Hand-over after the visit: the customer is a service company that builds and runs its own trial equipment for automated freight roads. It needs a driverless four-wheel pallet cart and the linear-motor lane that drives it along a straight, level road. Its own fitters will lay the lane, move it and repair it.

What they need:

- Ten sets a year, each a cart with its lane.
- Payload 1,000 kg on a JIS T11 pallet, 1,100 x 1,100 x 120 mm. Its underside has four windows 256 mm square, centred 225 mm from both middle lines. Its fork tunnels start 12 mm above its sole. A fork-lift sets it down; it must not slide off.
- Nothing on the deck higher than 530 mm above the road, unladen.
- Speed 2 m/s. Thrust 600 N continuous, 800 N peak.
- No charging of the cart's drive and no trailing cable.
- Roadside supply: 72 V DC, 1.7 kW.
- Wheels come from their vehicle fleet: 18 x 7.5J rims, five holes on 114.3 mm, 225/50R18 tyres, 680 mm across.
- The cart fits a bay of 2.9 x 1.5 m. Everything that moves weighs under 300 kg empty.
- The lane lies on the existing road. Anchor bolts are allowed, trenches are not. It stands at most 110 mm high and stays out in frost, rain and full sun.
- The first lane gives at least 5.5 m of travel. Later it must grow without changes to the cart.
- If control fails at 2 m/s with full load, the cart still stops at the lane's end, below 0.8 g.
- A stop button within reach at each end.
- A flat tyre must not bring the cart down on the lane.

The designer's answer:

**A tonne, two metres a second, eight metres of road**

I allow 260 kg for everything that moves, so 1,260 kg runs and each wheel carries about 3 kN. Car tyres roll at roughly 1.5% of the weight, here 185 N. Of 600 N, 415 N is left to accelerate the cart at 0.33 m/s².

A runaway brings ½ x 1,260 x 2² = 2.5 kJ, and the motor may still push with 800 N. Over a 400 mm stroke that is 2.8 kJ, a mean of 7.1 kN. I buy hydraulic buffers and design for a peak of 8.6 kN, which is 0.7 g.

**Coils in the road, magnets on a trolley**

With coils on the cart, power would have to follow it by cable, battery or sliding contact. So the coils lie in the lane, and only magnets travel.

Magnets bolted to the cart's frame would be simplest. But a tyre gives about 1 mm per 200 N, so the 3 kN on each wheel sinks the loaded cart by about 15 mm, and the motor wants a running gap of 4 mm. The magnets therefore get their own trolley, which rolls on the lane and tows the cart.

Magnets stand 110 mm apart and coils 73.3 mm, so two poles span three coils. Each stator's end coils stand 3.5 mm further in, against cogging. Five poles make the 550 mm pitch of the stators, which keeps every stator in step. Twelve tooth faces of 34 x 70 mm give 0.0286 m², so 600 N is a shear of 21 kPa, modest for an iron core. I estimate at least 34 N per ampere: 612 N at 18 A and 816 N at 24 A.

Iron also attracts. At 0.7 T the pull is 195 kPa x 0.0286 m², about 5.5 kN. With the trolley's own weight, each of its eight support rollers takes 740 N. They are 60 mm acetal rollers on sealed 6201 bearings and run on the lane's shoulders. Four more run along its sides with 0.2 mm of play and steer the cart, so no axle needs steering gear.

**Towing without carrying**

A post at each end of the trolley holds a vertical 20 mm pin, which slides in an acetal bush on the axle. The cart can fall 42 mm and rise 25 mm from unloaded tyres. Two round bushes 1,750 mm apart would fight over any error in spacing, so the far one is slotted lengthwise and the near pin alone takes thrust. With the cart fully up, 800 N acts 215 mm above the head plate: 172 N m. Two cheeks brace the post's foot and spread its screws. The outer M8 screw then sees about 2.4 kN, even if the middle one does nothing.

If a tyre goes flat, a plate under the spine lands on the trolley after a level fall of 42 mm. With the cart tilted, the tow block on the axle may meet the pin's foot, 43 mm below it, slightly sooner. The lowest cross pieces start 180 mm up and, with the cart tilted, still clear the pads by roughly 30 mm.

**Frame and axles**

The rails are 50 mm square 304 tube with a 5 mm wall. The weakest place is just outside the deck, 390 mm from the axle: 2.45 kN of payload x 390 mm / 11,300 mm³ = 84 MPa, or about 90 MPa with the frame's own weight. A 3 mm wall would give 121 MPa, and a 2 g bump would then pass the yield of about 210 MPa. Welded 6063 aluminium softens beside its beads and loses for the same reason. The end beams have the same section, because they meet the buffers: 8.6 kN in the middle of 700 mm gives 133 MPa, taken as simply supported. Deck and trusses use 2 and 3 mm walls to save mass. Four pegs, 11 mm high, stand in the pallet's windows and stay below its fork tunnels.

A pallet that tips in a buffer stop can leave such low pegs. Four laser-cut stops of 12 mm plate therefore stand on the rails, welded against the deck's ends and clear of the fork tunnels. They rise 57 mm above the deck and stand 13 mm off the pallet, which is as far out as the pegs' bevels can still lead it in. A full load pushes the two at one end with 8.6 kN x 1,000 / 1,260 = 6.8 kN. High on the stop, that gives 3.4 kN x 46 mm / 3,140 mm³ = 50 MPa.

Stub axles hung on the rails would twist each rail with 3 kN x 175 mm = 525 N m. A through axle of 40 mm S355 bar keeps that moment to itself, at 84 MPa. The stubs are friction welded on. Blocks under the rails hold the axle, and sleeves through the rails let the bolts be tightened without crushing the tube.

**A lane that can grow**

Each unit is a closed aluminium trough, 1,096 mm long on a pitch of 1,100 mm, with two stators, a driver board and a sensor board. A unit grows 0.9 mm over 35 K, so the 4 mm joints leave room. Dowels slide in one unit of each pair and keep the tracks level. A keel makes the floor 9 mm thick where the magnets' pull reaches the stator screws.

A hundred units a year need nearly 110 m of trough, enough for its own extrusion. Tracks and ends are then milled in one set-up, so that all units come out equally high. The 200 ASA pads a year are vacuum-formed over a simple tool, which asks for 3° of draft and round edges. They lie on foam under extruded clamps and can expand. Most other pieces are sawn, laser-cut, turned or milled without special tooling.

Power, data and earth run through each unit to a blind-mate connector. The lane has a socket at each end. A separate loop along its left side joins the stop buttons and the buffers' switches. The buttons stand on posts 1 m from the lane's middle; the tyres reach 663 mm. Each buffer stand is anchored: 8.6 kN at 385 mm pulls 3.3 kN on each of the two front anchors.

**Putting it together, and getting at it again**

Units are wired and closed in the shop, then pushed together on the road, shimmed and anchored. The trolley cannot be lowered onto the lane against 5.5 kN of pull, so it rolls on from the end. The cart is then lowered onto the pins and the buffer stands follow. For a roller change, M12 jacking screws in the guide bars lift the trolley off its tracks. Boards come out from above. A stator is screwed in from below, so its unit must come out, and the units from there to one end must first be drawn apart.

**Check against the brief**

- Payload: met for a still load, at most about 90 MPa in rails and axles against a yield of at least 210 MPa. Fatigue isn't shown: the axle's three locating dimples lie on its tensioned side, and the rails have welds where they are stressed most. Both must be worked out, then tested.
- Pallet: met in normal running, with 8 mm of play each way; whether the low pegs hold it in a buffer stop is to be tested. With 100 kg aboard it sees 8.6 kN / 360 kg = 2.4 g, and lifts off them if its centre of gravity is above 550 mm / 2.4 = 230 mm. The taller stops at the deck's ends then catch the pallet. The brief leaves them only 530 - 468 = 62 mm above the deck, and they use 57 mm. That prevents sliding but not tipping, so a tall, light load is to be tested against them. The buyer must be asked how tall and light the loads get; one that tips needs lashing or a softer buffer.
- Thrust: 612 N and 816 N are estimates, to be tested. At 2 m/s the supply leaves only about 580 N, so the continuous 600 N is missed there. It would take a supply of about 1,780 W, which the buyer must be asked for.
- Speed: not shown, to be tested at full load. At 2 m/s a phase needs about 32 V + 7 V = 39 V at the crest, and 72 V gives at most 42 V. Inductance and cable drop must be worked out, and the winding changed if they take the rest. Eight units would give 6.26 m of travel and about 1.8 m/s. Even with 800 N throughout, reaching 2 m/s and stopping takes 6.7 m, and the supply cannot feed 800 N at that speed. On 1.7 kW, thrust falls from 800 N at 0.9 m/s to about 580 N at 2 m/s, so speeding up takes about 5.1 m and stopping with 800 N another 2.6 m, together 7.7 m. The first lane therefore has ten units: 8.46 m of travel, and a hundred units a year.
- Supply: met with a limit in the controller, which costs thrust at high speed. A coil has about 0.067 ohm warm, so twelve lose 260 W at 18 A. Astride two units at full speed and thrust, 1,200 W + 520 W = 1,720 W, before the boards' losses; at 800 N it would be 1,600 W + 930 W = 2.5 kW. The controller therefore holds the draw at 1.7 kW. With 60 W allowed for two boards, about 580 N is left at 2 m/s: 1,160 W + 480 W + 60 W = 1,700 W.
- No charging of the drive, no trailing cable: met. The vibration logger has its own cell.
- Fleet wheels: the five studs on 114.3 mm fit. Centre bore, offset and nut seat, drawn as 67 mm, 15 mm and 60°, must be confirmed by the buyer.
- Bay: met, 2,610 x 1,325 mm.
- Deck: met, 525 mm over the pallet stops.
- Lane height: met, 96 mm.
- Moving mass: the pieces add up to about 262 kg, close to the 260 kg that I use above. Under 300 kg, to be weighed.
- Travel: met, 8.46 m from buffer to buffer with ten units.
- Growth: met mechanically; voltage drop on a long lane is to be tested.
- Runaway stop: 0.7 g at full load by calculation, to be tested. An empty cart could see over 3 g at the same buffer force. Trolley and motor then load the tow pin with about 2.1 kN, for which pin and post are still to be worked out.
- Stop buttons: met, one at each end.
- Flat tyre: the frame stays off the lane, but the tow block may land before the plate does; the load on pin, post and rollers is to be worked out, then tested.
- Weather: to be tested, above all at the pads' ends, which no clamp presses down.

The cart has no parking brake. The motor holds it, and it must be chocked before the lane is switched off. A power cut frees it unchocked, so it needs a brake that closes by itself when the power fails. The cart has no power to hold one open, so the brake must sit in the lane, in each unit, and grip the trolley.

Holding the cart in a power cut is therefore missed. Still to be worked out are the brake's force, its room in the unit, the face that it grips on the trolley, and how it is released and kept from freezing. The model that follows doesn't have this brake, and I won't release the design without it.

design.py (build123d, millimetres) builds the pieces and their assembly, and ends with product, the parts list, where each made piece names the folder of its shop programs. Its other words: bodies: what moves as one, the first standing still; joins: how the copies of a body hold; joints: a tree, each at 0 in the pose drawn; stops: copies that meet at the end of a range; cables: drawn only; order: each copy with the way it comes from, and how far; show: about six seconds of the product at work; stands: false if it is held, hung or bolted down; mounted: what a wall, door or bench holds; beside: lies by the product; carries: the load of its use; yearly: how many are made in a year; spec: the ratings, loads, sizes and flows of such a product; drives: what moves each axis; tools: tool points with their payload. Part 1 of 3:

FILE: design.py
"""Four-wheel pallet cart, pulled along a lane of linear motor units by a magnet trolley under its frame."""

from math import atan2, cos, degrees, radians, sin, tan

from build123d import *


SIDES = (-1, 1)  # left and right, or near and far
UP, DOWN, ALONG, BACK, RIGHT, LEFT = (0, 0, 1), (0, 0, -1), (0, 1, 0), (0, -1, 0), (1, 0, 0), (-1, 0, 0)
ON_BASE = (Align.CENTER, Align.CENTER, Align.MIN)
BELOW = (Align.CENTER, Align.CENTER, Align.MAX)
CLEAR = {3: 3.4, 4: 4.5, 5: 5.5, 6: 6.6, 8: 9, 10: 11}  # ISO 273 medium
PITCH = {3: 0.5, 4: 0.7, 5: 0.8, 6: 1, 8: 1.25, 10: 1.5, 12: 1.75}
LEAD_IN, M4_COUNTERSINK = 0.5, 9

# Wheels: tyre 225/50R18 on an 18 x 7.5J rim, 5 x 114.3 bolt circle
WHEELBASE, TRACK = 1930, 1100
TYRE_R, TYRE_W, TREAD_DEPTH, TREAD_BLOCKS = 340, 225, 7, 64
GROOVES, GROOVE_W, ZIGZAG_AT, SIPE_W = (54, 18, -55), 6, -21, 4
BEAD_R, LIP_R, RIM_W, LIP_W, RIM_OFFSET = 231, 246, 190, 13, 15
SPOKE_PAIRS, SPOKE_SPLAY = 5, 12
STUDS, STUD_CIRCLE, STUD_D, STUD_PITCH, NUT_SEAT_Z = 5, 114.3, 12, 1.5, 28
WHEEL_TURN = {(-1, -1): 32, (-1, 1): 62, (1, -1): 10, (1, 1): 45}
AXLE_Y, AXLE_Z, MOUNT_X = WHEELBASE / 2, TYRE_R, TRACK / 2 + RIM_OFFSET

# Hub, measured outward from the wheel's mounting face
FLANGE_D, FLANGE_T, BARREL_D, BARREL_END = 146, 20, 76, -52
PILOT_D, PILOT_END, CAP_BORE, STUD_HOLE = 67, 28, 52, 13
HUB_BEARING = (30, 60, 37)  # DAC30600037: bore, outside, width
HUB_SEAT, JOURNAL_D, BEARING_OUT = HUB_BEARING[1] - 0.08, HUB_BEARING[0] - 0.02, -1
BEARING_IN = BEARING_OUT - HUB_BEARING[2]
CIRCLIP_GROOVE_D, CIRCLIP_GROOVE_W, SEAL_W = 63, 2.15, 7  # DIN 472 and DIN 3760
AXLE_D, AXLE_BEAM_L = 40, 920
AXLE_NECK_D = 39  # from the weld to the hub
AXLE_FILLET, BEARING_CORNER, AXLE_WASHER = 2, 2.5, (21, 44, 8)
AXLE_THREAD, AXLE_PITCH, AXLE_END, AXLE_RELIEF = 20, 1.5, 28, (17.6, 3)
DOG, DOG_SCREW_L, DIMPLE = (5.5, 4), 12, (5.6, 3)  # ISO 4028 M8, and its seat in the axle

# Welded frame of square stainless tube: side, wall, corner radius
RAIL_TUBE, HEAVY_TUBE, LIGHT_TUBE, TRUSS_TUBE = (50, 5, 7.5), (50, 3, 5), (50, 2, 4), (40, 2, 4)
TUBE, TRUSS = HEAVY_TUBE[0], TRUSS_TUBE[0]
FRAME_L, RAIL_X, BLOCK_RISE = 2200, 375, 28
RAIL_Z = AXLE_Z + BLOCK_RISE
DECK, DECK_Z = 1150, RAIL_Z + 2 * TUBE
SPINE_Z, DIAGONAL_ANGLE, INNER_TRUSS_Y = 220, 48, 450
TRUSS_Y = (FRAME_L / 2 - TRUSS / 2, INNER_TRUSS_Y)
KNEE_Z = SPINE_Z - TRUSS / 2
KNEE_X = RAIL_X - (RAIL_Z - KNEE_Z) / tan(radians(DIAGONAL_ANGLE))
DIAGONAL_L = (RAIL_Z - KNEE_Z) / sin(radians(DIAGONAL_ANGLE))
BEAM_L, BEARER_L = 2 * RAIL_X - TUBE, DECK - 2 * TUBE
BOLT_SPAN = 85
PEG_AT, PEG_D, PEG_H, PEG_LEAD = 330, 30, 11, 5  # in the corners of the windows under the pallet
PALLET_STOP, STOP_NOSE, STOP_TOE, STOP_CREST = (60, TUBE + 57, 12), (12, 10), 15, 8  # foot, height and thickness; the nose's reach and bevel
DECK_BEAM_Y = (-PEG_AT, 0, PEG_AT)
BLOCK_L, BLOCK_W, BLOCK_R, BLOCK_DROP, BLOCK_EAR, BLOCK_FILLET = 120, 40, 26, 4, 16, 8.5
VENT_D, EDGE_VENT = 3, (53, -14)  # lets the air out of each closed tube as it is welded
SLEEVE, SLEEVE_HOLE, SLEEVE_BEVEL, AXLE_BOLT_HOLE = (16, 3), 16.2, 22, 10.5  # outside and wall; the bolts' holes to ISO 273 fine

# Slot-8 aluminium profile and its angles
SPINE, SPINE_L, SPINE_X, TIE_Y, POST = 40, 2300, 155, 745, 30
SLOT_W, SLOT_LIP, PROFILE_BORE, PROFILE_R = 8.2, 3, 6.8, 2
SLOT_ROOM = {SPINE: (10, 3, 12.5), POST: (8, 1.8, 9)}  # half width, straight depth, whole depth
TIE_L = 2 * SPINE_X - SPINE
ANGLE_T = 4
LUG, LUG_HOLE = 40, 24
BRACKET, BRACKET_W, BRACKET_HOLE = 30, 28, 18

# Lane
UNITS = 10
UNIT_PITCH, FIRST_JOINT_Y, JOINT_GAP = 1100, -2800, 4
UNIT_L = UNIT_PITCH - JOINT_GAP
SHEET_T, SHEET_EDGES = 2, (330, 270)
LANE_W, LANE_H, LANE_Z = 224, 46, 30
LANE_TOP = LANE_Z + LANE_H
LANE_FLOOR, LANE_INSIDE, LEDGE_X, LEDGE_T, LANE_WALL = 5, 172, 72, 16, 3.5
KEEL_W, KEEL_T = 74, 4  # a rib under the floor, which takes the magnets' pull on the stators' screws
TRACK_LEAD, SIDE_LEAD = 1, (0.5, 10)  # lead the rollers onto each unit
DOWEL_X, DOWEL_Z, DOWEL_D, DOWEL_DEPTH, CAP_SCREW_DEPTH = 80, 33, 8, 14, 34
DOWEL_L, DOWEL_SEATS = 30, (8.05, DOWEL_D)  # a sliding seat at a unit's near end, a press seat at its far end
SIDE_SLOT_Z, SIDE_SLOT_W, SIDE_LIP, SIDE_ROOM = 16, 6.2, 2.5, (11, 7.5)
LID_T, LID_W = 4, LANE_INSIDE - 2.4
LID_SEAL, SEAL_STEP, GASKET_T = (4, 1.5), 1, 6  # foam, each squeezed by a third
LID_SCREW_X, LID_SCREW_PITCH, LID_SCREW_DEPTH, EARTH_AT = 79, 185, 11, (-64, -470)
DRAIN_AT, DRAIN_D, DRAIN_PITCH = (55, -520), 12, 1.5
PAD_L, PAD_W, PAD_H, PAD_CORNER, PAD_Y = 480, 116, 20, 35, UNIT_PITCH / 4
PAD_WALL, PAD_DRAFT, PAD_FLANGE, PAD_R, PAD_PLAY = 2.2, 3, 4, 3.5, 0.6
CLAMP_L, CLAMP_H, CLAMP_T, CLAMP_WALL = 400, 19, 6, 2.5
PAD_EAR, PAD_EAR_R = (9, 8), 2.5  # how far it stands out, and its width
CLAMP_HOLES = [k * LID_SCREW_PITCH for k in (-1, 0, 1)]
LID_SCREWS = [(i * LID_SCREW_X, j * PAD_Y + y) for i in SIDES for j in SIDES for y in CLAMP_HOLES]
FOOT = (70, 60, LANE_Z - SHEET_T)
FOOT_X, FOOT_Y, FOOT_SCREW_X, FOOT_NOSE, FOOT_COUNTERBORE = 105, 380, 95, 10, (10, 16)
ANCHOR_X, ANCHOR_COUNTERBORE = 125, (15, 10)  # for an M8 cap screw into a sleeve that is bonded into the road
JOINT_PLATE, JOINT_HOLES = (186, 20, 3), (-75, -30, 30, 75)
CONNECTOR, CONNECTOR_X, CONNECTOR_EAR, CONNECTOR_NOSE = (24, 30, 24), -59, (10, 3), (18, 12, 16)
CAP_T, CAP_EDGE, SOCKET_AT, SOCKET_D, SOCKET_L = 6, 1, (CONNECTOR_X, 20), 20, 16
SOCKET_RING, RING_GROOVE = (22, 1.5), (2, 1.15)  # bore and cord; width and depth
JOINT_Y = [FIRST_JOINT_Y + k * UNIT_PITCH for k in range(UNITS + 1)]
UNIT_Y = [y + UNIT_PITCH / 2 for y in JOINT_Y[:-1]]

# Beyond each end of the lane: a buffer on its stand, and a stop button on a post clear of the wheels
STAND_GAP, STAND_BASE, STAND_TOE, STAND_ANCHORS = 300, (300, 540, 10), 70, (230, 470, 18)
STAND_FACE, GUSSET, GUSSET_X, GUSSET_TIP = (170, 450, 15), (400, 430, 8), 70, 30
BUFFER_Z, BUFFER_STROKE, BUFFER_D, BUFFER_TAIL, BUFFER_NOSE = 385, 400, 70, 560, 45
BUFFER_FLANGE, BUFFER_BOLTS, BUFFER_HEAD, BUFFER_ROD_D, PISTON = (120, 15), 90, (80, 25), 32, (50, 100)
BUFFER_SWITCH, BUFFER_GLAND = 40, (14, 12, 9)  # a cube; across, long and off its middle
BUTTON_POST_AT, BUTTON_POST_H, POST_FOOT, POST_ANCHORS, POST_HEAD = (1000, -400), 1000, (160, 160, 8), 120, (100, 70, 4)
BUTTON_BOX, BUTTON_SCREWS = (94, 68, 52), (-38, 38)

# Motor: the magnets show north and south in turn; two span three coils, and five span one pad.
# Against cogging, each stator's end teeth stand a little inward, and the row ends in narrow magnets.
POLE_PITCH = UNIT_PITCH / 10
COIL_PITCH, TEETH = POLE_PITCH / 1.5, 6
TOOTH_L, CORE_W, CORE_H, CORE_BACK, CORE_TOE = 34, 70, 58, 26, 14
CORE_PLATE_T, CORE_BAR, CORE_LIP = 14, (16, 8), 4
CORE_PLATES, CORE_SCREW_Y = CORE_W // CORE_PLATE_T, ((TEETH - 1) * COIL_PITCH + TOOTH_L) / 2
CORE_L = 2 * (CORE_SCREW_Y + CORE_TOE)
END_TOOTH_IN = 3.5
END_TOOTH_Y = (TEETH - 1) / 2 * COIL_PITCH - END_TOOTH_IN
TOOTH_Y = [-END_TOOTH_Y, *[(k - (TEETH - 1) / 2) * COIL_PITCH for k in range(1, TEETH - 1)], END_TOOTH_Y]
COIL_BUILD, COIL_H, COIL_PLAY, COIL_TAG, COIL_TAG_Y = 16, 29, 1.2, 4, 9
MAGNETS, MAGNET, AIR_GAP = 12, (85, 85, 8), 4
END_MAGNET = (50, *MAGNET[1:])
MAGNET_Y = [(k - (MAGNETS - 1) / 2) * POLE_PITCH for k in range(1, MAGNETS - 1)]
END_MAGNET_Y = [j * (MAGNETS - 1) / 2 * POLE_PITCH for j in SIDES]

# Boards, in the room between a unit's two stators
BOARD_T, BOARD_CORNER = 1.6, 2
DRIVER, DRIVER_X, DRIVER_PILLAR = (116, 108), -12, 6
DRIVER_HOLES = [(i * 53, j * 24) for i in SIDES for j in SIDES]
BUS_PLUG_X, BUS_PINS, DATA_PLUG_AT, PHASE_PINS, SENSOR_PLUG_AT = -47, 7.2, (-32, 34), 6, (46, -46)
FUSE_AT, FUSE_PEG_D = (-40, 0), 2.4
THERMAL_PAD, THERMAL_PAD_X = (40, 70, 7), 20  # under the driver board's bridge
SENSOR, SENSOR_X, SENSOR_PILLAR, SENSOR_LEAD_Y = (30, 90), 42, 25, -18
SENSOR_HOLES = [(10, j * 38) for j in SIDES]

# Trolley
COVER_T, COVER_R, COVER_H, COVER_SCREWS_Y, COVER_SCREW_DEPTH = 1, 1, 20, (-550, 0, 550), 12
YOKE = (136, MAGNETS * POLE_PITCH + 20, 12)
YOKE_SCREWS = [(i * 54, y) for i in SIDES for y in (-600, -200, 200, 600)]
GRID_T, GRID_PLAY, GRID_SCREWS = 5, 0.4, [(i * 54, j * 440) for i in SIDES for j in SIDES]
CHANNEL_W, CHANNEL_H, CHANNEL_T, CHANNEL_L = 170, 42, 12, 1500
COVER_Z = LANE_TOP + PAD_H + AIR_GAP
YOKE_Z = COVER_Z + COVER_T + MAGNET[2]
CHANNEL_TOP = YOKE_Z + YOKE[2] + CHANNEL_T
ROLLER_D, ROLLER_W, ROLLER_SHOULDER, ROLLER_Y = 60, 22, 27, (-660, -220, 220, 660)
ROLLER_BEARING, ROLLER_GROOVE = (12, 32, 10), (33.7, 1.3)  # 6201 and DIN 472
SPACER_D, SPACER_NOSE, SPACER_BORE, SHORT_SPACER, LONG_SPACER = 24, (18, 3), 12.1, 10, 28
ROLLER_Z = LANE_TOP + ROLLER_D / 2
GUIDE_PLAY, GUIDE_HOLE, GUIDE_Y = 0.2, 14, 772
JACK_X = 99  # over the lane's shoulders
GUIDE_BAR, GUIDE_WING_T, GUIDE_SEAT, GUIDE_SCREW_X = (316, 40, 30), 18, 90, 28
GUIDE_X = LANE_W / 2 + ROLLER_D / 2 + GUIDE_PLAY
HEAD_T, HEAD_W, HEAD_NOSE_W, HEAD_ROOT_Y, HEAD_NOSE_Y = 15, 130, 70, 685, 925
HEAD_SCREWS = [(i * 48, y) for i in SIDES for y in (700, 737)]
HEAD_TOP = CHANNEL_TOP + HEAD_T

# Floating coupling, drawn on unloaded tyres: a full load takes 15 of the downward float
FLOAT_UP, FLOAT_DOWN, POST_Y, POST_TOP = 25, 42, 875, 278
CHEEK_T, CHEEK_H, CHEEK_HOLE, CHEEK_THREAD_L = 27, 45, 32, 13
TOW_REACH, POST_L = AXLE_Y - POST_Y, POST_TOP - HEAD_TOP
TOW_W, TOW_R, TOW_TONGUE, TOW_EAR, TOW_SLIT, TOW_SCREW_Y = 48, 28, 14, 46, 2, -34
PIN_D, PIN_PLAY, PIN_FOOT, PIN_LEAD, PIN_WASHER = 20, 0.4, (42, 4), 2, (9, 28, 3)
BUSH_D, BUSH_FLANGE, BUSH_SLOT, BUSH_KEY_D = 30, (36, 2), 5, 5.1
BUSH_RELIEF = (22.5, 10)  # leaves a short land, in which the pin can rock 4 degrees
BUSH_Z = POST_TOP + PIN_FOOT[1] + FLOAT_DOWN + 1 + TOW_TONGUE
PIN_L = BUSH_Z + BUSH_FLANGE[1] + FLOAT_UP - POST_TOP
STOP_PLATE = (200, SPINE_Z + SPINE - HEAD_TOP - FLOAT_DOWN, ANGLE_T)
STOP_PLATE_SCREW_X, STOP_PLATE_HOLE, STOP_PLATE_HOLE_AT = 70, 8, (45, 19)

# Test load
PALLET, PALLET_H, FORK_X, FORK = 1100, 120, 225, (256, 12, 82)
WEIGHT_PITCH, WEIGHT_H, WEIGHT_ROWS, WEIGHT_LAYERS = 240, 130, 4, 2
ROD_D, ROD_L, STRAP_W, STRAP_T, STRAP_X, BELT_Z = 25, 730, 50, 2, 310, 32
LOAD_Z = DECK_Z + PALLET_H
STACK_HALF, STACK_H = WEIGHT_ROWS * WEIGHT_PITCH / 2 - 1, WEIGHT_LAYERS * WEIGHT_H


def turned(outline):
    """The half section through (radius, z) points, ready to revolve about Z."""
    with BuildSketch(Plane.XZ) as half:
        Polygon(*outline, align=None)
    return half.sketch


def mirrored(half):
    """A closed outline from its right half."""
    return half + [(-x, y) for x, y in reversed(half)]


# ---------------------------------------------------------------- frame

def sawn_tube(section, length, start=0, end=0):
    """Square tube along X, with its ends mitred in the XY plane."""
    side, wall, corner = section
    with BuildPart() as tube:
        with BuildSketch(Plane.YZ):
            RectangleRounded(side, side, corner)
            RectangleRounded(side - 2 * wall, side - 2 * wall, corner - wall, mode=Mode.SUBTRACT)
        extrude(amount=length / 2 + side, both=True)
        for way, mitre in ((-1, start), (1, end)):
            cut = Plane((way * length / 2, 0, 0), z_dir=(way, -way * tan(radians(mitre)), 0))
            split(bisect_by=cut, keep=Keep.BOTTOM)
    return tube.part


def vented(tube, wall):
    """The tube with a vent in the middle of the wall that lies that way."""
    with BuildPart() as part:
        add(tube)
        with Locations(Plane((0, 0, 0), z_dir=wall)):
            Cylinder(VENT_D / 2, TUBE, align=ON_BASE, mode=Mode.SUBTRACT)
    return part.part


RAIL_HOLES = [j * AXLE_Y + k * BOLT_SPAN / 2 for j in SIDES for k in SIDES]


def make_side_rail():
    with BuildPart() as rail:
        add(sawn_tube(RAIL_TUBE, FRAME_L))
        with Locations(*[Plane((x, 0, k * TUBE / 2), z_dir=(0, 0, k)) for x in RAIL_HOLES for k in SIDES]):  # bevelled for the sleeves' welds
            CounterSinkHole(SLEEVE_HOLE / 2, SLEEVE_BEVEL / 2, TUBE / 2, counter_sink_angle=90)
    return rail.part


def make_cross_beam():  # meets the buffer
    return vented(sawn_tube(RAIL_TUBE, BEAM_L), DOWN)


def make_diagonal():
    return sawn_tube(TRUSS_TUBE, DIAGONAL_L, DIAGONAL_ANGLE / 2, DIAGONAL_ANGLE - 90)


def make_lower_cross():
    return vented(sawn_tube(TRUSS_TUBE, 2 * KNEE_X, DIAGONAL_ANGLE / 2, -DIAGONAL_ANGLE / 2), BACK)


def make_deck_edge():
    with BuildPart() as edge:
        add(sawn_tube(LIGHT_TUBE, DECK - TUBE, 45, -45))
        with Locations(Plane.XZ * Pos(*EDGE_VENT)):
            Cylinder(VENT_D / 2, TUBE, align=ON_BASE, mode=Mode.SUBTRACT)
    return edge.part


def make_deck_bearer():
    return vented(sawn_tube(HEAVY_TUBE, BEARER_L), BACK)


def make_deck_beam():
    return vented(sawn_tube(HEAVY_TUBE, BEAM_L), DOWN)


def make_crush_sleeve():  # welded through the rail and dressed flush
    return ring(AXLE_BOLT_HOLE, SLEEVE[0], TUBE)


def make_pallet_peg():  # leads the pallet down and keeps it from sliding; the forks pass over it
    with BuildPart() as peg:
        Cylinder(PEG_D / 2, PEG_H, align=ON_BASE)
        chamfer(peg.edges().sort_by(Axis.Z)[-1], PEG_LEAD)
    return peg.part


def make_pallet_stop():
    """Stands on a side rail against the deck's end; its nose reaches over the deck edge and catches a pallet that has left the pegs."""
    (foot, height, thick), (nose, lead) = PALLET_STOP, STOP_NOSE
    with BuildPart() as stop:
        with BuildSketch():
            Polygon((0, 0), (foot, 0), (foot, STOP_TOE), (STOP_CREST, height), (lead - nose, height), (-nose, height - lead), (-nose, TUBE + 1), (0, TUBE + 1), align=None)
        extrude(amount=thick / 2, both=True)
    return stop.part


def sawn_angle(leg, length, hole_at, both_legs):
    """Equal angle along X, its legs along +Y and +Z."""
    with BuildPart() as angle:
        with BuildSketch(Plane.YZ):
            Polygon((0, 0), (leg, 0), (leg, ANGLE_T), (ANGLE_T, ANGLE_T), (ANGLE_T, leg), (0, leg), align=None)
        extrude(amount=length / 2, both=True)
        with Locations((0, hole_at, 0)):
            Hole(CLEAR[8] / 2)
        if both_legs:
            with Locations(Plane.XZ * Pos(0, hole_at)):
                Hole(CLEAR[8] / 2)
    return angle.part


def make_rail_lug():
    return sawn_angle(LUG, LUG, LUG_HOLE, False)


def make_bracket():
    return sawn_angle(BRACKET, BRACKET_W, BRACKET_HOLE, True)


def slot_profile(side):
    """Section of a square slot-8 profile."""
    room, straight, deep = SLOT_ROOM[side]
    face = side / 2
    slot = mirrored([(SLOT_W / 2, face + 1), (SLOT_W / 2, face - SLOT_LIP), (room, face - SLOT_LIP),
                     (room, face - SLOT_LIP - straight), (room - (deep - SLOT_LIP - straight), face - deep)])
    with BuildSketch() as section:
        RectangleRounded(side, side, PROFILE_R)
        with PolarLocations(0, 4):
            Polygon(*reversed(slot), align=None, mode=Mode.SUBTRACT)
        Circle(PROFILE_BORE / 2, mode=Mode.SUBTRACT)
        if side == SPINE:
            with GridLocations(side - 10, side - 10, 2, 2):
                Circle(2.5, mode=Mode.SUBTRACT)
    return section.sketch


def sawn_profile(side, length):
    with BuildPart() as bar:
        extrude(slot_profile(side), amount=length / 2, both=True)
    return bar.part


def make_spine_rail():
    return sawn_profile(SPINE, SPINE_L)


def make_spine_tie():
    return sawn_profile(SPINE, TIE_L)


def make_stop_plate():
    """Hangs behind a spine tie; its lower edge lands on the trolley if a tyre goes flat."""
    width, height, thick = STOP_PLATE
    with BuildPart() as plate:
        with BuildSketch():
            with Locations((0, height / 2)):
                RectangleRounded(width, height, 4)
            with Locations(*[(i * STOP_PLATE_SCREW_X, height - SPINE / 2) for i in SIDES]):
                Circle(CLEAR[8] / 2, mode=Mode.SUBTRACT)
            with Locations(STOP_PLATE_HOLE_AT):
                Circle(STOP_PLATE_HOLE / 2, mode=Mode.SUBTRACT)
        extrude(amount=thick)
    return plate.part


# ---------------------------------------------------------------- axles and hubs

AXLE_BAR_D = AXLE_D - 0.04
JOURNAL_END, STUB_ROOT, DIMPLES = BEARING_OUT - 1, AXLE_BEAM_L / 2 - MOUNT_X, (-RAIL_X, 0, RAIL_X)


def make_axle_beam():
    """Three dimples in a row place and clock the axle blocks and the tow block."""
    with BuildPart() as beam:
        Cylinder(AXLE_BAR_D / 2, AXLE_BEAM_L)
        with Locations(*[Plane((0, -AXLE_BAR_D / 2, z), z_dir=BACK) for z in DIMPLES]):
            Hole(DIMPLE[0] / 2, DIMPLE[1])
    return beam.part


def make_stub_axle():  # z = 0 is the wheel's mounting face
    """Its neck is longer than a block is wide, so the blocks slide onto the beam even if the stub is welded a little off centre."""
    r, neck, journal, thread, (relief_d, relief_w) = AXLE_BAR_D / 2, AXLE_NECK_D / 2, JOURNAL_D / 2, AXLE_THREAD / 2, AXLE_RELIEF
    outline = [(0, STUB_ROOT), (neck, STUB_ROOT), (neck, BARREL_END - LEAD_IN), (r, BARREL_END),
               (r, BEARING_IN - LEAD_IN), (r - LEAD_IN, BEARING_IN), (journal, BEARING_IN),
               (journal, JOURNAL_END - 1), (journal - 1, JOURNAL_END), (relief_d / 2, JOURNAL_END), (relief_d / 2, JOURNAL_END + relief_w),
               (thread, JOURNAL_END + relief_w), (thread, AXLE_END - 1.5), (thread - 1.5, AXLE_END), (0, AXLE_END)]
    with BuildPart() as stub:
        with BuildSketch(Plane.XZ) as half:
            Polygon(*outline, align=None)
            fillet(half.vertices().sort_by_distance((journal, BEARING_IN))[0], AXLE_FILLET)
        revolve(axis=Axis.Z)
    return stub.part


def axle_block_outline():
    with BuildSketch() as outline:
        with Locations((0, -BLOCK_DROP)):
            Circle(BLOCK_R)
            Rectangle(2 * BLOCK_R, BLOCK_DROP + BLOCK_RISE, align=ON_BASE[1:])
        with Locations((0, BLOCK_RISE - BLOCK_EAR / 2)):
            Rectangle(BLOCK_L, BLOCK_EAR)
        roots = [v for v in outline.vertices() if abs(v.Y - BLOCK_RISE + BLOCK_EAR) < 0.01 and abs(v.X) < BLOCK_R + 1]
        fillet(roots, BLOCK_FILLET)
    return outline.sketch


def make_axle_block():
    """Carries a side rail on the axle; the dog of a set screw from below stands in the axle."""
    with BuildPart() as block:
        extrude(axle_block_outline(), amount=BLOCK_W / 2, both=True)
        Hole(AXLE_D / 2)
        chamfer([e for e in block.edges().filter_by(GeomType.CIRCLE) if abs(e.radius - AXLE_D / 2) < 0.01], LEAD_IN)
        with Locations(Plane.XZ):
            with Locations(*[(k * BOLT_SPAN / 2, 0) for k in SIDES]):
                Hole(AXLE_BOLT_HOLE / 2)
            Cylinder(8 / 2, BLOCK_R + BLOCK_DROP, align=ON_BASE, mode=Mode.SUBTRACT)
    return block.part


def make_hub():
    seat, groove = HUB_SEAT / 2, BEARING_IN - CIRCLIP_GROOVE_W
    outline = [(seat + 1, BARREL_END), (BARREL_D / 2 - 1, BARREL_END), (BARREL_D / 2, BARREL_END + 1), (BARREL_D / 2, -FLANGE_T),
               (FLANGE_D / 2 - 1, -FLANGE_T), (FLANGE_D / 2, 1 - FLANGE_T), (FLANGE_D / 2, -1), (FLANGE_D / 2 - 1, 0),
               (PILOT_D / 2, 0), (PILOT_D / 2, PILOT_END - 1), (PILOT_D / 2 - 1, PILOT_END),
               (CAP_BORE / 2 + 1, PILOT_END), (CAP_BORE / 2, PILOT_END - 1), (CAP_BORE / 2, BEARING_OUT), (seat, BEARING_OUT),
               (seat, BEARING_IN), (CIRCLIP_GROOVE_D / 2, BEARING_IN), (CIRCLIP_GROOVE_D / 2, groove), (seat, groove), (seat, BARREL_END + 1)]
    with BuildPart() as hub:
        revolve(turned(outline), Axis.Z)
        with PolarLocations(STUD_CIRCLE / 2, STUDS, 180 / STUDS):
            Hole(STUD_HOLE / 2)
    return hub.part


# ---------------------------------------------------------------- coupling

TONGUE_TOP, TONGUE_LOW = BUSH_Z - AXLE_Z, BUSH_Z - AXLE_Z - TOW_TONGUE
TOW_END, BUSH_SCREW_AT = TOW_REACH + TOW_W / 2, (TOW_REACH, TONGUE_TOP - TOW_TONGUE / 2, TOW_W / 2)


def tow_block_outline():
    with BuildSketch() as outline:
        Polygon((-TOW_EAR, -TOW_R), (TOW_R, -TOW_R), (2 * TOW_R, TONGUE_LOW), (TOW_END, TONGUE_LOW), (TOW_END, TONGUE_TOP), (2 * TOW_R, TONGUE_TOP),
                (TOW_R - 8, TOW_R), (-TOW_EAR, TOW_R), align=None)
        fillet(outline.vertices().group_by(Axis.X)[-2], 12)
    return outline.sketch


def make_tow_block():  # clamps on the axle and guides a tow pin
    with BuildPart() as block:
        extrude(tow_block_outline(), amount=TOW_W / 2, both=True)
        Hole(AXLE_D / 2)
        chamfer([e for e in block.edges().filter_by(GeomType.CIRCLE) if abs(e.radius - AXLE_D / 2) < 0.01], LEAD_IN)
        with Locations((-TOW_EAR / 2, 0)):
            Box(TOW_EAR, TOW_SLIT, TOW_W, mode=Mode.SUBTRACT)
        with Locations(BUSH_SCREW_AT):
            Hole(5 / 2, TOW_W / 2)
        with Locations(Plane.XZ):
            Cylinder(8 / 2, TOW_R, align=ON_BASE, mode=Mode.SUBTRACT)
            with Locations((TOW_REACH, 0)):
                Hole(BUSH_D / 2)
            with Locations((TOW_SCREW_Y, 0)):
                Cylinder(CLEAR[8] / 2, TOW_R, align=ON_BASE, mode=Mode.SUBTRACT)
                Cylinder(8 / 2, TOW_R, align=BELOW, mode=Mode.SUBTRACT)
    return block.part


BUSH_FIT_D, BUSH_BORE = BUSH_D + 0.08, PIN_D + PIN_PLAY


def make_tow_bush():  # a screw's tip stands in its wall, so that it neither creeps out nor turns
    (flange_d, flange_t), (relief_d, relief_l) = BUSH_FLANGE, BUSH_RELIEF
    outline = [(BUSH_BORE / 2, relief_l - TOW_TONGUE), (relief_d / 2, relief_l - 1 - TOW_TONGUE), (relief_d / 2, -TOW_TONGUE),
               (BUSH_FIT_D / 2 - LEAD_IN, -TOW_TONGUE), (BUSH_FIT_D / 2, LEAD_IN - TOW_TONGUE), (BUSH_FIT_D / 2, 0),
               (flange_d / 2, 0), (flange_d / 2, flange_t), (BUSH_BORE / 2 + LEAD_IN, flange_t), (BUSH_BORE / 2, flange_t - LEAD_IN)]
    with BuildPart() as bush:
        revolve(turned(outline), Axis.Z)
        with Locations(Plane((0, 0, -TOW_TONGUE / 2), z_dir=RIGHT)):
            Cylinder(BUSH_KEY_D / 2, BUSH_D, align=ON_BASE, mode=Mode.SUBTRACT)
    return bush.part


def make_slotted_bush():  # takes side force only
    with BuildPart() as bush:
        add(make_tow_bush())
        with BuildSketch():
            SlotCenterToCenter(BUSH_SLOT, BUSH_BORE, rotation=90)
        extrude(amount=TOW_TONGUE, both=True, mode=Mode.SUBTRACT)
    return bush.part


def make_tow_pin():  # its foot covers the post's whole end, and the washer on its top ends the float
    foot_d, foot_t = PIN_FOOT
    outline = [(CLEAR[8] / 2, 0), (foot_d / 2 - LEAD_IN, 0), (foot_d / 2, LEAD_IN), (foot_d / 2, foot_t), (PIN_D / 2 + 1, foot_t), (PIN_D / 2, foot_t + 1),
               (PIN_D / 2, PIN_L - PIN_LEAD), (PIN_D / 2 - PIN_LEAD, PIN_L), (CLEAR[8] / 2, PIN_L)]
    with BuildPart() as pin:
        revolve(turned(outline), Axis.Z)
    return pin.part


POST_THREAD_L = 26


def make_tow_post():
    with BuildPart() as post:
        extrude(slot_profile(POST), amount=POST_L)
        with Locations((0, 0, 0), (0, 0, POST_L - POST_THREAD_L)):
            Cylinder(8 / 2, POST_THREAD_L, align=ON_BASE, mode=Mode.SUBTRACT)
    return post.part


def make_post_cheek():
    """Braces the foot of a tow post, which lies against its face at y = 0."""
    with BuildPart() as cheek:
        Box(POST, CHEEK_T, CHEEK_H, align=(Align.CENTER, Align.MIN, Align.MIN))
        with Locations(Plane.XZ * Pos(0, CHEEK_HOLE)):
            Hole(CLEAR[8] / 2)
        with Locations((0, CHEEK_T / 2)):
            Cylinder(8 / 2, CHEEK_THREAD_L + 5, align=ON_BASE, mode=Mode.SUBTRACT)
    return cheek.part


# ---------------------------------------------------------------- trolley

def make_trolley_channel():  # open side down, its back on z = 0
    with BuildPart() as channel:
        Box(CHANNEL_W, CHANNEL_L, CHANNEL_H, align=BELOW)
        with Locations((0, 0, -CHANNEL_T)):
            Box(CHANNEL_W - 2 * CHANNEL_T, CHANNEL_L, CHANNEL_H, align=BELOW, mode=Mode.SUBTRACT)
        with Locations(*YOKE_SCREWS):
            Hole(CLEAR[8] / 2)
        with Locations(*[(x, j * y) for x, y in HEAD_SCREWS for j in SIDES]):
            Hole(8 / 2)
        with Locations(*[Pos(0, y, ROLLER_Z - CHANNEL_TOP) * Rot(Y=90) for y in ROLLER_Y]):
            Hole(12 / 2)
    return channel.part


def make_magnet_yoke():
    with BuildPart() as yoke:
        with BuildSketch():
            RectangleRounded(YOKE[0], YOKE[1], 3)
            with Locations(*YOKE_SCREWS):
                Circle(8 / 2, mode=Mode.SUBTRACT)
            with Locations(*GRID_SCREWS):
                Circle(4 / 2, mode=Mode.SUBTRACT)
        extrude(amount=YOKE[2])
        with Locations(*[Pos(i * YOKE[0] / 2, y, YOKE[2] / 2) * Rot(Y=i * 90) for i in SIDES for y in COVER_SCREWS_Y]):
            Hole(4 / 2, COVER_SCREW_DEPTH)
    return yoke.part


def magnet_grid_outline():
    with BuildSketch() as outline:
        RectangleRounded(YOKE[0] - 4, YOKE[1], 3)
        for (width, length, _), row in ((MAGNET, MAGNET_Y), (END_MAGNET, END_MAGNET_Y)):
            with Locations(*[(0, y) for y in row]):
                RectangleRounded(width + GRID_PLAY, length + GRID_PLAY, 1.5, mode=Mode.SUBTRACT)
    return outline.sketch


def make_magnet_grid():  # keeps each magnet at its pole pitch while the glue sets
    with BuildPart() as grid:
        extrude(magnet_grid_outline(), amount=GRID_T)
        with Locations(*[(x, y, GRID_T) for x, y in GRID_SCREWS]):
            CounterSinkHole(CLEAR[4] / 2, M4_COUNTERSINK / 2, counter_sink_angle=90)
    return grid.part


COVER_SCREW_Z = COVER_T + MAGNET[2] + YOKE[2] / 2


def make_magnet_cover():
    inside = YOKE[0] / 2
    with BuildPart() as cover:
        with BuildSketch(Plane.XZ) as section:
            Polygon(*mirrored([(inside + COVER_T, 0), (inside + COVER_T, COVER_H), (inside, COVER_H), (inside, COVER_T)]), align=None)
            fillet(section.vertices().group_by(Axis.Y)[1], COVER_R)
            fillet(section.vertices().group_by(Axis.Y)[0], COVER_R + COVER_T)
        extrude(amount=YOKE[1] / 2, both=True)
        with Locations(*[Pos(0, y, COVER_SCREW_Z) * Rot(Y=90) for y in COVER_SCREWS_Y]):
            Hole(CLEAR[4] / 2)
    return cover.part


GUIDE_SCREWS = [(i * GUIDE_SCREW_X, GUIDE_Y) for i in SIDES]
POST_SCREWS = [(0, POST_Y + k * (POST + CHEEK_T) / 2) for k in (-1, 0, 1)]


def head_plate_outline():
    with BuildSketch() as outline:
        Polygon(*mirrored([(HEAD_W / 2, HEAD_ROOT_Y), (HEAD_W / 2, CHANNEL_L / 2), (HEAD_NOSE_W / 2, POST_Y - POST), (HEAD_NOSE_W / 2, HEAD_NOSE_Y)]), align=None)
        fillet(outline.vertices(), 8)
    return outline.sketch


def make_head_plate():  # carries a guide bar and a tow post
    with BuildPart() as plate:
        extrude(head_plate_outline(), amount=HEAD_T)
        with Locations(*HEAD_SCREWS, *GUIDE_SCREWS, *POST_SCREWS):
            Hole(CLEAR[8] / 2)
    return plate.part


def make_guide_bar():
    """Hangs under a head plate. Each guide roller can be shifted 1 mm either way in its hole, and is set to the lane with a feeler.

    Two M12 threads take jacking screws, which raise the trolley against the magnets' pull when a roller is changed.
    """
    length, width, height = GUIDE_BAR
    with BuildPart() as bar:
        with BuildSketch():
            RectangleRounded(length, width, 10)
        extrude(amount=GUIDE_WING_T)
        Box(GUIDE_SEAT, width, height, align=ON_BASE)
        with Locations(*[(i * GUIDE_X, 0) for i in SIDES]):
            Hole(GUIDE_HOLE / 2)
        with Locations(*[(i * JACK_X, 0) for i in SIDES]):
            Hole(12 / 2)
        with Locations(*[(i * GUIDE_SCREW_X, 0) for i in SIDES]):
            Hole(8 / 2)
    return bar.part


ROLLER_SEAT_D, ROLLER_WEB = ROLLER_BEARING[1] - 0.1, (ROLLER_W - ROLLER_BEARING[2]) / 2


def make_roller():
    outline = [(ROLLER_SHOULDER / 2, 0), (ROLLER_D / 2 - 1, 0), (ROLLER_D / 2, 1), (ROLLER_D / 2, ROLLER_W - 1), (ROLLER_D / 2 - 1, ROLLER_W),
               (ROLLER_SEAT_D / 2 + LEAD_IN, ROLLER_W), (ROLLER_SEAT_D / 2, ROLLER_W - LEAD_IN), (ROLLER_SEAT_D / 2, ROLLER_WEB), (ROLLER_SHOULDER / 2, ROLLER_WEB)]
    with BuildPart() as roller:
        revolve(turned(outline), Axis.Z)
        with Locations((0, 0, ROLLER_WEB + ROLLER_BEARING[2])):
            Cylinder(ROLLER_GROOVE[0] / 2, ROLLER_GROOVE[1], align=ON_BASE, mode=Mode.SUBTRACT)
    return roller.part


def roller_spacer(length):
    """A wide foot takes the roller's moment; the nose touches only the inner ring."""
    (nose_d, nose_l), r = SPACER_NOSE, SPACER_D / 2
    outline = [(SPACER_BORE / 2, 0), (r - LEAD_IN, 0), (r, LEAD_IN), (r, length - nose_l), (nose_d / 2, length - nose_l), (nose_d / 2, length), (SPACER_BORE / 2, length)]
    with BuildPart() as spacer:
        revolve(turned(outline), Axis.Z)
    return spacer.part


def make_short_spacer():
    return roller_spacer(SHORT_SPACER)


def make_long_spacer():
    return roller_spacer(LONG_SPACER)


# ---------------------------------------------------------------- lane

LID_Z = LANE_H - LID_T
SEAL_X, SEAL_Z = LEDGE_X + LID_SEAL[0], LID_Z - SEAL_STEP
DRIVER_PILLARS = [(DRIVER_X + x, y) for x, y in DRIVER_HOLES]
SENSOR_PILLARS = [(SENSOR_X + x, y) for x, y in SENSOR_HOLES]
CORE_SCREWS = [(0, j * PAD_Y + k * CORE_SCREW_Y) for j in SIDES for k in SIDES]
FOOT_SCREWS = [(i * FOOT_SCREW_X, j * FOOT_Y) for i in SIDES for j in SIDES]
CONNECTOR_HOLES = [((CONNECTOR[0] + CONNECTOR_EAR[0]) / 2, y) for y in (7, 23)]  # from the middle of its mouth
CONNECTOR_SCREWS = [(CONNECTOR_X + x, j * (UNIT_L / 2 - y)) for j in SIDES for x, y in CONNECTOR_HOLES]
LANE_SOLE = 10


def lane_section(stock=0):
    """Trough with a keel, two hollow shoulders for the rollers, a stepped ledge for the top plate and its seal, and a slot in each side.

    It is extruded with stock on the rollers' tracks, which are the shoulders' tops and sides.
    """
    side, inner, (room_w, room_deep) = LANE_W / 2, LANE_INSIDE / 2, SIDE_ROOM
    lip, back, face, top = side - SIDE_LIP, side - SIDE_LIP - room_deep, side + stock, LANE_H + stock
    slot = [(face, -SIDE_SLOT_W / 2), (lip, -SIDE_SLOT_W / 2), (lip, -room_w / 2), (back, -room_w / 2)]
    slot = [(x, SIDE_SLOT_Z + z) for x, z in slot] + [(x, SIDE_SLOT_Z - z) for x, z in reversed(slot)]
    keel = [(KEEL_W / 2 - KEEL_T, -KEEL_T), (KEEL_W / 2, 0)]
    half = [*keel, (face, 0), *slot, (face, top), (inner, top), (inner, LID_Z), (SEAL_X, LID_Z), (SEAL_X, SEAL_Z), (LEDGE_X, SEAL_Z),
            (LEDGE_X, LID_Z - LEDGE_T), (inner, LID_Z - LEDGE_T), (inner, LANE_FLOOR)]
    step = SIDE_SLOT_Z + room_w / 2 + LANE_WALL
    void = [(inner + LANE_WALL, LANE_SOLE), (back - LANE_WALL, LANE_SOLE), (back - LANE_WALL, step), (side - LANE_WALL, step),
            (side - LANE_WALL, LID_Z), (inner + LANE_WALL, LID_Z)]
    with BuildSketch() as section:
        Polygon(*mirrored(half), align=None)
        Polygon(*void, align=None, mode=Mode.SUBTRACT)
        Polygon(*[(-x, z) for x, z in reversed(void)], align=None, mode=Mode.SUBTRACT)
    return section.sketch


def lane_plan():
    x, y, (taper, taper_l) = LANE_W / 2, UNIT_L / 2, SIDE_LEAD
    with BuildSketch() as plan:
        Polygon(*mirrored([(x - taper, -y), (x, taper_l - y), (x, y - taper_l), (x - taper, y)]), align=None)
    return plan.sketch


def make_lane_channel():
    """Dowels line its tracks up with its neighbours'; at the lane's ends the cap's screws go into the threads behind their seats."""
    with BuildPart() as channel:
        extrude(Plane.XZ * lane_section(), amount=UNIT_L / 2, both=True)
        chamfer(channel.edges().filter_by(Axis.X).group_by(Axis.Z)[-1], TRACK_LEAD)
        extrude(lane_plan(), amount=LANE_H, both=True, mode=Mode.INTERSECT)
        with Locations(*[(x, y, LID_Z) for x, y in LID_SCREWS]):  # blind, and outside the seal
            Cylinder(4 / 2, LID_SCREW_DEPTH, align=BELOW, mode=Mode.SUBTRACT)
        for j, seat in zip(SIDES, DOWEL_SEATS):
            with Locations(*[Plane((i * DOWEL_X, j * UNIT_L / 2, DOWEL_Z), z_dir=(0, j, 0)) for i in SIDES]):
                CounterBoreHole(6 / 2, seat / 2, DOWEL_DEPTH, CAP_SCREW_DEPTH)
        with Locations(*CORE_SCREWS):
            Hole(CLEAR[6] / 2)
        for spots, d, depth in ((DRIVER_PILLARS + SENSOR_PILLARS + CONNECTOR_SCREWS, 3, LANE_FLOOR),
                                ([EARTH_AT], 5, LANE_FLOOR), ([DRAIN_AT], DRAIN_D, LANE_FLOOR), (FOOT_SCREWS, 5, LANE_SOLE)):
            with Locations(*spots):
                Cylinder(d / 2, depth, align=ON_BASE, mode=Mode.SUBTRACT)
    return channel.part


def pad_outline(grow):
    """Plan of a pad at its foot, grown or shrunk all round."""
    x, y, corner = PAD_W / 2 + grow, PAD_L / 2 + grow, PAD_CORNER + grow * (2 - 2 ** 0.5)
    with BuildSketch() as outline:
        Polygon(*mirrored([(x - corner, -y), (x, corner - y), (x, y - corner), (x - corner, y)]), align=None)
        fillet(outline.vertices(), 8 + grow)
    return outline.sketch


PAD_SEAT = SEAL_STEP + PAD_WALL  # the top of a pad's flange, above the top plate


def pad_dome(inset):
    """The drafted body of a pad; z = 0 is the top of its flange."""
    height = PAD_H - PAD_SEAT - inset
    with BuildPart() as dome:
        loft([Pos(0, 0, -PAD_WALL) * pad_outline(PAD_WALL * tan(radians(PAD_DRAFT)) - inset),
              Pos(0, 0, height) * pad_outline(-height * tan(radians(PAD_DRAFT)) - inset)], ruled=True)
        fillet(dome.edges().group_by(Axis.Z)[-1], PAD_R - inset)
    return dome.part


def pad_flange():
    """Its four ears lie against the ends of the clamps."""
    reach, width = PAD_EAR
    with BuildSketch() as flange:
        with GridLocations(0, CLAMP_L + 2 * PAD_PLAY + width, 1, 2):
            Rectangle(PAD_W + 2 * (PAD_FLANGE + reach), width)
        add(pad_outline(PAD_FLANGE))
        edges = (CLAMP_L / 2 + PAD_PLAY, CLAMP_L / 2 + PAD_PLAY + width)
        fillet([v for v in flange.vertices() if min(abs(abs(v.Y) - y) for y in edges) < 0.01], PAD_EAR_R)
    return flange.sketch


def make_pad():  # lies on foam under two clamps, free to grow in the sun
    with BuildPart() as pad:
        add(pad_dome(0))
        extrude(pad_flange(), amount=PAD_WALL, dir=DOWN)
        add(pad_dome(PAD_WALL), mode=Mode.SUBTRACT)
    return pad.part


def make_pad_gasket():  # self-adhesive at z = 0, drawn at its free thickness
    with BuildPart() as gasket:
        with BuildSketch():
            add(pad_outline(PAD_FLANGE))
            add(pad_outline(-PAD_WALL), mode=Mode.SUBTRACT)
        extrude(amount=LID_SEAL[1])
    return gasket.part


def pad_clamp_section():
    """An angle with a rebate under its heel. It seats on the top plate, so the rebate sets the squeeze of the foam."""
    heel, rebate, toe = PAD_W / 2 + PAD_PLAY, PAD_W / 2 + PAD_FLANGE + PAD_EAR_R + PAD_PLAY, LID_W / 2
    with BuildSketch() as section:
        Polygon((rebate, 0), (toe, 0), (toe, CLAMP_T), (heel + CLAMP_WALL, CLAMP_T), (heel + CLAMP_WALL, CLAMP_H), (heel, CLAMP_H), (heel, PAD_SEAT),
                (rebate, PAD_SEAT), align=None)
        fillet(section.vertices().sort_by_distance((heel + CLAMP_WALL, CLAMP_T))[0], 2)
    return section.sketch


def make_pad_clamp():
    with BuildPart() as clamp:
        extrude(Plane.XZ * pad_clamp_section(), amount=CLAMP_L / 2, both=True)
        with Locations(*[(LID_SCREW_X, y, CLAMP_T) for y in CLAMP_HOLES]):
            CounterSinkHole(CLEAR[4] / 2, M4_COUNTERSINK / 2, CLAMP_T, counter_sink_angle=90)
    return clamp.part


def make_top_plate():
    with BuildPart() as plate:
        with BuildSketch():
            Rectangle(LID_W, UNIT_L)
            with Locations(*[(0, j * PAD_Y) for j in SIDES]):
                add(pad_outline(-PAD_WALL), mode=Mode.SUBTRACT)
            with Locations(*LID_SCREWS):
                Circle(CLEAR[4] / 2, mode=Mode.SUBTRACT)
        extrude(amount=LID_T)
    return plate.part


def make_core_plate():  # its T-slots lie at the ends, outside the flux
    with BuildPart() as plate:
        with BuildSketch():
            Rectangle(CORE_L, CORE_BACK, align=ON_BASE[1:])
            with Locations(*[(x, 0) for x in TOOTH_Y]):
                Rectangle(TOOTH_L, CORE_H, align=ON_BASE[1:])
            with Locations(*[(k * CORE_SCREW_Y, 0) for k in SIDES]):
                Rectangle(CLEAR[6], CORE_LIP, align=ON_BASE[1:], mode=Mode.SUBTRACT)
                with Locations((0, CORE_LIP)):
                    Rectangle(CORE_BAR[0] + 0.6, CORE_BAR[1] + 0.6, align=ON_BASE[1:], mode=Mode.SUBTRACT)
        extrude(amount=CORE_PLATE_T / 2, both=True)
    return plate.part


def make_core_bar():  # lies across a stack in its T-slot, and draws it down
    with BuildPart() as bar:
        Box(CORE_W, *CORE_BAR, align=ON_BASE)
        Hole(6 / 2)
    return bar.part


def bare_board(size, holes):
    with BuildPart() as board:
        with BuildSketch():
            RectangleRounded(*size, BOARD_CORNER)
            with Locations(*holes):
                Circle(3.2 / 2, mode=Mode.SUBTRACT)
        extrude(amount=BOARD_T)
    return board.part


def make_driver_board():
    with BuildPart() as board:
        add(bare_board(DRIVER, DRIVER_HOLES))
        with Locations(FUSE_AT):
            Hole(FUSE_PEG_D / 2)
    return board.part


def make_sensor_board():
    return bare_board(SENSOR, SENSOR_HOLES)


def foot_outline():
    with BuildSketch() as outline:
        Rectangle(FOOT[0], FOOT[1])
        chamfer(outline.vertices().group_by(Axis.X)[-1], FOOT_NOSE)
    return outline.sketch


def make_foot():
    with BuildPart() as foot:
        extrude(foot_outline(), amount=FOOT[2])
        with Locations(Pos(FOOT_SCREW_X - FOOT_X, 0) * Rot(X=180)):
            CounterBoreHole(CLEAR[5] / 2, FOOT_COUNTERBORE[0] / 2, FOOT_COUNTERBORE[1])
        with Locations((ANCHOR_X - FOOT_X, 0, FOOT[2])):
            CounterBoreHole(CLEAR[8] / 2, ANCHOR_COUNTERBORE[0] / 2, ANCHOR_COUNTERBORE[1])
    return foot.part


def make_joint_plate():
    with BuildPart() as plate:
        with BuildSketch():
            RectangleRounded(JOINT_PLATE[0], JOINT_PLATE[1], 2)
            with Locations(*[(x, 0) for x in JOINT_HOLES]):
                Circle(CLEAR[5] / 2, mode=Mode.SUBTRACT)
        extrude(amount=JOINT_PLATE[2])
    return plate.part


GASKET_EDGE, GASKET_TOP = 0.5, 8

def make_gasket():  # drawn at its free thickness; self-adhesive at z = 0, except where it meets the top plate
    with BuildPart() as gasket:
        with BuildSketch():
            with Locations((0, LANE_H / 2)):
                RectangleRounded(LANE_W - 2 * (SIDE_LIP + SIDE_ROOM[1]), LANE_H - 2 * GASKET_EDGE, 1)
            with Locations((0, LANE_FLOOR)):
                RectangleRounded(LANE_INSIDE, LANE_H - LANE_FLOOR - GASKET_TOP, 3, align=ON_BASE[1:], mode=Mode.SUBTRACT)
        extrude(amount=GASKET_T)
    return gasket.part


def make_end_cap():  # lower and narrower than the tracks, so that the trolley rolls on over it
    with BuildPart() as cap:
        with BuildSketch():
            with Locations((0, LANE_H / 2)):
                RectangleRounded(LANE_W - 2 * CAP_EDGE, LANE_H - 2 * GASKET_EDGE, 2)
            with Locations(*[(i * DOWEL_X, DOWEL_Z) for i in SIDES]):
                Circle(CLEAR[6] / 2, mode=Mode.SUBTRACT)
            with Locations(SOCKET_AT):
                Circle((SOCKET_D + 0.3) / 2, mode=Mode.SUBTRACT)
        extrude(amount=CAP_T)
    return cap.part


# ---------------------------------------------------------------- buffer stands and button posts

def anchored_plate(size, anchors_x, anchors_y, hole):
    with BuildPart() as plate:
        with BuildSketch():
            RectangleRounded(size[0], size[1], 15)
            with GridLocations(anchors_x, anchors_y, 2, 2):
                Circle(hole / 2, mode=Mode.SUBTRACT)
        extrude(amount=size[2])
    return plate.part


def make_stand_base():
    return anchored_plate(STAND_BASE, *STAND_ANCHORS)


BUFFER_SEAT = (0, BUFFER_Z - STAND_BASE[2])
BUFFER_HOLES = [(i * BUFFER_BOLTS / 2, j * BUFFER_BOLTS / 2) for i in SIDES for j in SIDES]


def stand_face_outline():
    with BuildSketch() as outline:
        Rectangle(STAND_FACE[0], STAND_FACE[1], align=ON_BASE[1:])
        fillet(outline.vertices().group_by(Axis.Y)[-1], 10)
        with Locations(BUFFER_SEAT):
            Circle(BUFFER_D / 2 + 1, mode=Mode.SUBTRACT)
    return outline.sketch


def make_stand_face():  # the buffer's flange bears on z = 0
    with BuildPart() as face:
        extrude(stand_face_outline(), amount=STAND_FACE[2])
        with Locations(BUFFER_SEAT):
            with Locations(*BUFFER_HOLES):
                Hole(10 / 2)
    return face.part


def make_stand_gusset():  # its heel is cut away for the face's weld
    length, height, thick = GUSSET
    with BuildPart() as gusset:
        with BuildSketch():
            Polygon((15, 0), (length, 0), (length, GUSSET_TIP), (GUSSET_TIP, height), (0, height), (0, 15), align=None)
        extrude(amount=thick)
    return gusset.part


def make_post_foot():
    return anchored_plate(POST_FOOT, POST_ANCHORS, POST_ANCHORS, CLEAR[10])


def make_button_post():
    return vented(sawn_tube(HEAVY_TUBE, BUTTON_POST_H), BACK)


def make_post_head():
    with BuildPart() as head:
        with BuildSketch():
            RectangleRounded(POST_HEAD[0], POST_HEAD[1], 8)
            with Locations(*[(x, 0) for x in BUTTON_SCREWS]):
                Circle(CLEAR[5] / 2, mode=Mode.SUBTRACT)
        extrude(amount=POST_HEAD[2])
    return head.part


# ---------------------------------------------------------------- bought: wheels

def make_tyre():
    """Z is outboard, zero at the tyre's middle."""
    bead, wide, floor = RIM_W / 2, TYRE_W / 2, TYRE_R - TREAD_DEPTH
    step = radians(360 / TREAD_BLOCKS) * TYRE_R
    with BuildSketch(Plane.XZ) as section:
        with BuildLine():
            Polyline((TYRE_R, 0), (TYRE_R, 25), (TYRE_R - 5, 68))
            ThreePointArc((TYRE_R - 5, 68), (TYRE_R - 13, 89), (TYRE_R - 29, 104))
            ThreePointArc((TYRE_R - 29, 104), (280, wide), (LIP_R + 2, bead + 10))
            Polyline((LIP_R + 2, bead + 10), (LIP_R, bead), (BEAD_R, bead), (BEAD_R, bead - 14), (LIP_R + 6, bead - 6))
            ThreePointArc((LIP_R + 6, bead - 6), (284, wide - 9), (TYRE_R - 19, 66))
            Polyline((TYRE_R - 19, 66), (TYRE_R - 14, 0), (TYRE_R, 0))
        make_face()
        mirror(about=Plane.XZ)
        with Locations(*[(TYRE_R, z) for z in GROOVES]):
            Rectangle(2 * TREAD_DEPTH, GROOVE_W, mode=Mode.SUBTRACT)
    with BuildPart() as sipes:
        with BuildSketch(Plane.XZ):
            for way, start in ((1, GROOVES[0]), (-1, -GROOVES[2])):
                edge = [(floor - 1, start), (floor - 7, 82), (floor - 22, wide - 4), (TYRE_R + 2, wide - 4), (TYRE_R + 2, start)]
                Polygon(*[(r, way * z) for r, z in edge[::-way]], align=None)
        extrude(amount=SIPE_W / 2, both=True)
    with BuildPart() as zigzag:
        with BuildSketch(Plane.YZ.offset(floor + 1)):
            peak, dip = (0, ZIGZAG_AT + 6), (0.4 * step, ZIGZAG_AT - 6)
            for a, b in (((0, GROOVES[1]), peak), (peak, dip), (dip, (step, peak[1])), (dip, (0.95 * step, GROOVES[2]))):
                with Locations(((a[0] + b[0]) / 2, (a[1] + b[1]) / 2)):
                    Rectangle((Vector(*b) - Vector(*a)).length + SIPE_W / 2, SIPE_W, rotation=degrees(atan2(b[1] - a[1], b[0] - a[0])))
        extrude(amount=TREAD_DEPTH + 2)
    with BuildPart() as tyre:
        revolve(section.sketch, Axis.Z)
        with PolarLocations(0, TREAD_BLOCKS):
            add([sipes.part, zigzag.part], mode=Mode.SUBTRACT)
    return tyre.part


RIM_FACE = RIM_W / 2 - RIM_OFFSET + LIP_W
CAP_Z = RIM_FACE - 12
VALVE_AT, VALVE_HOLE = Rot(Z=2 * SPOKE_SPLAY) * Pos(BEAD_R - 17, 0, 51) * Rot(Y=-35), 11.3


def make_rim():
    """Z is outboard, zero at the mounting face: five pairs of spokes, and a sunk one between pairs."""
    outer, inner, well = RIM_W / 2 - RIM_OFFSET, -RIM_W / 2 - RIM_OFFSET, BEAD_R - 22
    barrel = [(LIP_R, outer), (LIP_R, RIM_FACE - 2), (LIP_R - 2, RIM_FACE), (LIP_R - 7, RIM_FACE), (BEAD_R - 4, outer + 2), (BEAD_R - 7, outer - 22),
              (well - 5, outer - 36), (well - 5, outer - 72), (BEAD_R - 9, outer - 100), (BEAD_R - 6, inner - 2), (LIP_R - 7, inner - LIP_W),
              (LIP_R, inner - LIP_W + 2), (LIP_R, inner), (BEAD_R, inner), (BEAD_R, inner + 22), (BEAD_R - 4, inner + 28), (BEAD_R - 4, outer - 98),
              (well, outer - 70), (well, outer - 38), (BEAD_R, outer - 22), (BEAD_R, outer)]
    centre = [(PILOT_D / 2 + 0.05, 1), (PILOT_D / 2 + 1, 0), (FLANGE_D / 2 + 3, 0), (FLANGE_D / 2 + 7, 45), (FLANGE_D / 2, 58), (44, CAP_Z - 4), (PILOT_D / 2 + 0.05, CAP_Z - 4)]

    def spokes(outlines, sunk):
        with BuildSketch(Plane.XZ) as dish:
            with BuildLine():
                end = (LIP_R - 6 - sunk, RIM_FACE - 1 - sunk)
                ThreePointArc((40, CAP_Z - sunk), (140, RIM_FACE - 1 - sunk), end)
                Polyline(end, (BEAD_R - 2, outer - sunk), (BEAD_R - 2, outer - 8 - sunk), (140, 70 - sunk), (FLANGE_D / 2, 44), (40, 44), (40, CAP_Z - sunk))
            make_face()
        with BuildPart() as star:
            with BuildSketch():
                with PolarLocations(0, SPOKE_PAIRS):
                    add(outlines)
            extrude(amount=RIM_FACE)
            revolve(dish.sketch, Axis.Z, mode=Mode.INTERSECT)
        return star.part

    with BuildSketch() as pair:
        with Locations(Rot(Z=SPOKE_SPLAY), Rot(Z=-SPOKE_SPLAY)):
            Polygon((36, -4), (LIP_R, -8), (LIP_R, 8), (36, 4), align=None)
    with BuildSketch() as single:
        with Locations(Rot(Z=180 / SPOKE_PAIRS)):
            Polygon((FLANGE_D / 2, -3), (LIP_R, -5), (LIP_R, 5), (FLANGE_D / 2, 3), align=None)
    with BuildPart() as rim:
        revolve(turned(barrel), Axis.Z)
        revolve(turned(centre), Axis.Z)
        add(spokes(pair.sketch, 0))
        add(spokes(single.sketch, 16))
        with PolarLocations(STUD_CIRCLE / 2, STUDS, 180 / STUDS):
            add(nut_pocket(), mode=Mode.SUBTRACT)
        with Locations(VALVE_AT):
            Cylinder(VALVE_HOLE / 2, 16, mode=Mode.SUBTRACT)
    return rim.part


def nut_pocket():
    with BuildPart() as pocket:
        revolve(turned([(0, -1), (7.5, -1), (7.5, NUT_SEAT_Z), (11.5, NUT_SEAT_Z + 7), (15, NUT_SEAT_Z + 7), (15, RIM_FACE), (0, RIM_FACE)]), Axis.Z)
    return pocket.part


def make_centre_cap():
    with BuildPart() as cap:
        r = PILOT_D / 2 + 0.05
        revolve(turned([(0, 2), (r - 3, 2), (r - 3, -10), (r, -10), (r, 0), (r + 2, 0), (r + 2, 6), (r - 1, 9), (r - 6, 9), (r - 8, 7), (0, 8)]), Axis.Z)
    return cap.part


def make_valve():
    with BuildPart() as valve:
        revolve(turned([(0, -5), (VALVE_HOLE / 2, -5), (VALVE_HOLE / 2, 4), (4, 16), (4, 22), (5, 22), (5, 32), (0, 32)]), Axis.Z)
    return valve.part


STUD_L = 50


def make_wheel_stud():  # knurled under the head
    with BuildPart() as stud:
        knurl = STUD_HOLE / 2 + 0.03
        revolve(turned([(0, -FLANGE_T - 5), (9, -FLANGE_T - 5), (10, -FLANGE_T - 4), (10, -FLANGE_T), (knurl, -FLANGE_T), (knurl, -5), (STUD_D / 2, -4),
                        (STUD_D / 2, STUD_L - 1), (STUD_D / 2 - 1, STUD_L), (0, STUD_L)]), Axis.Z)
    return stud.part
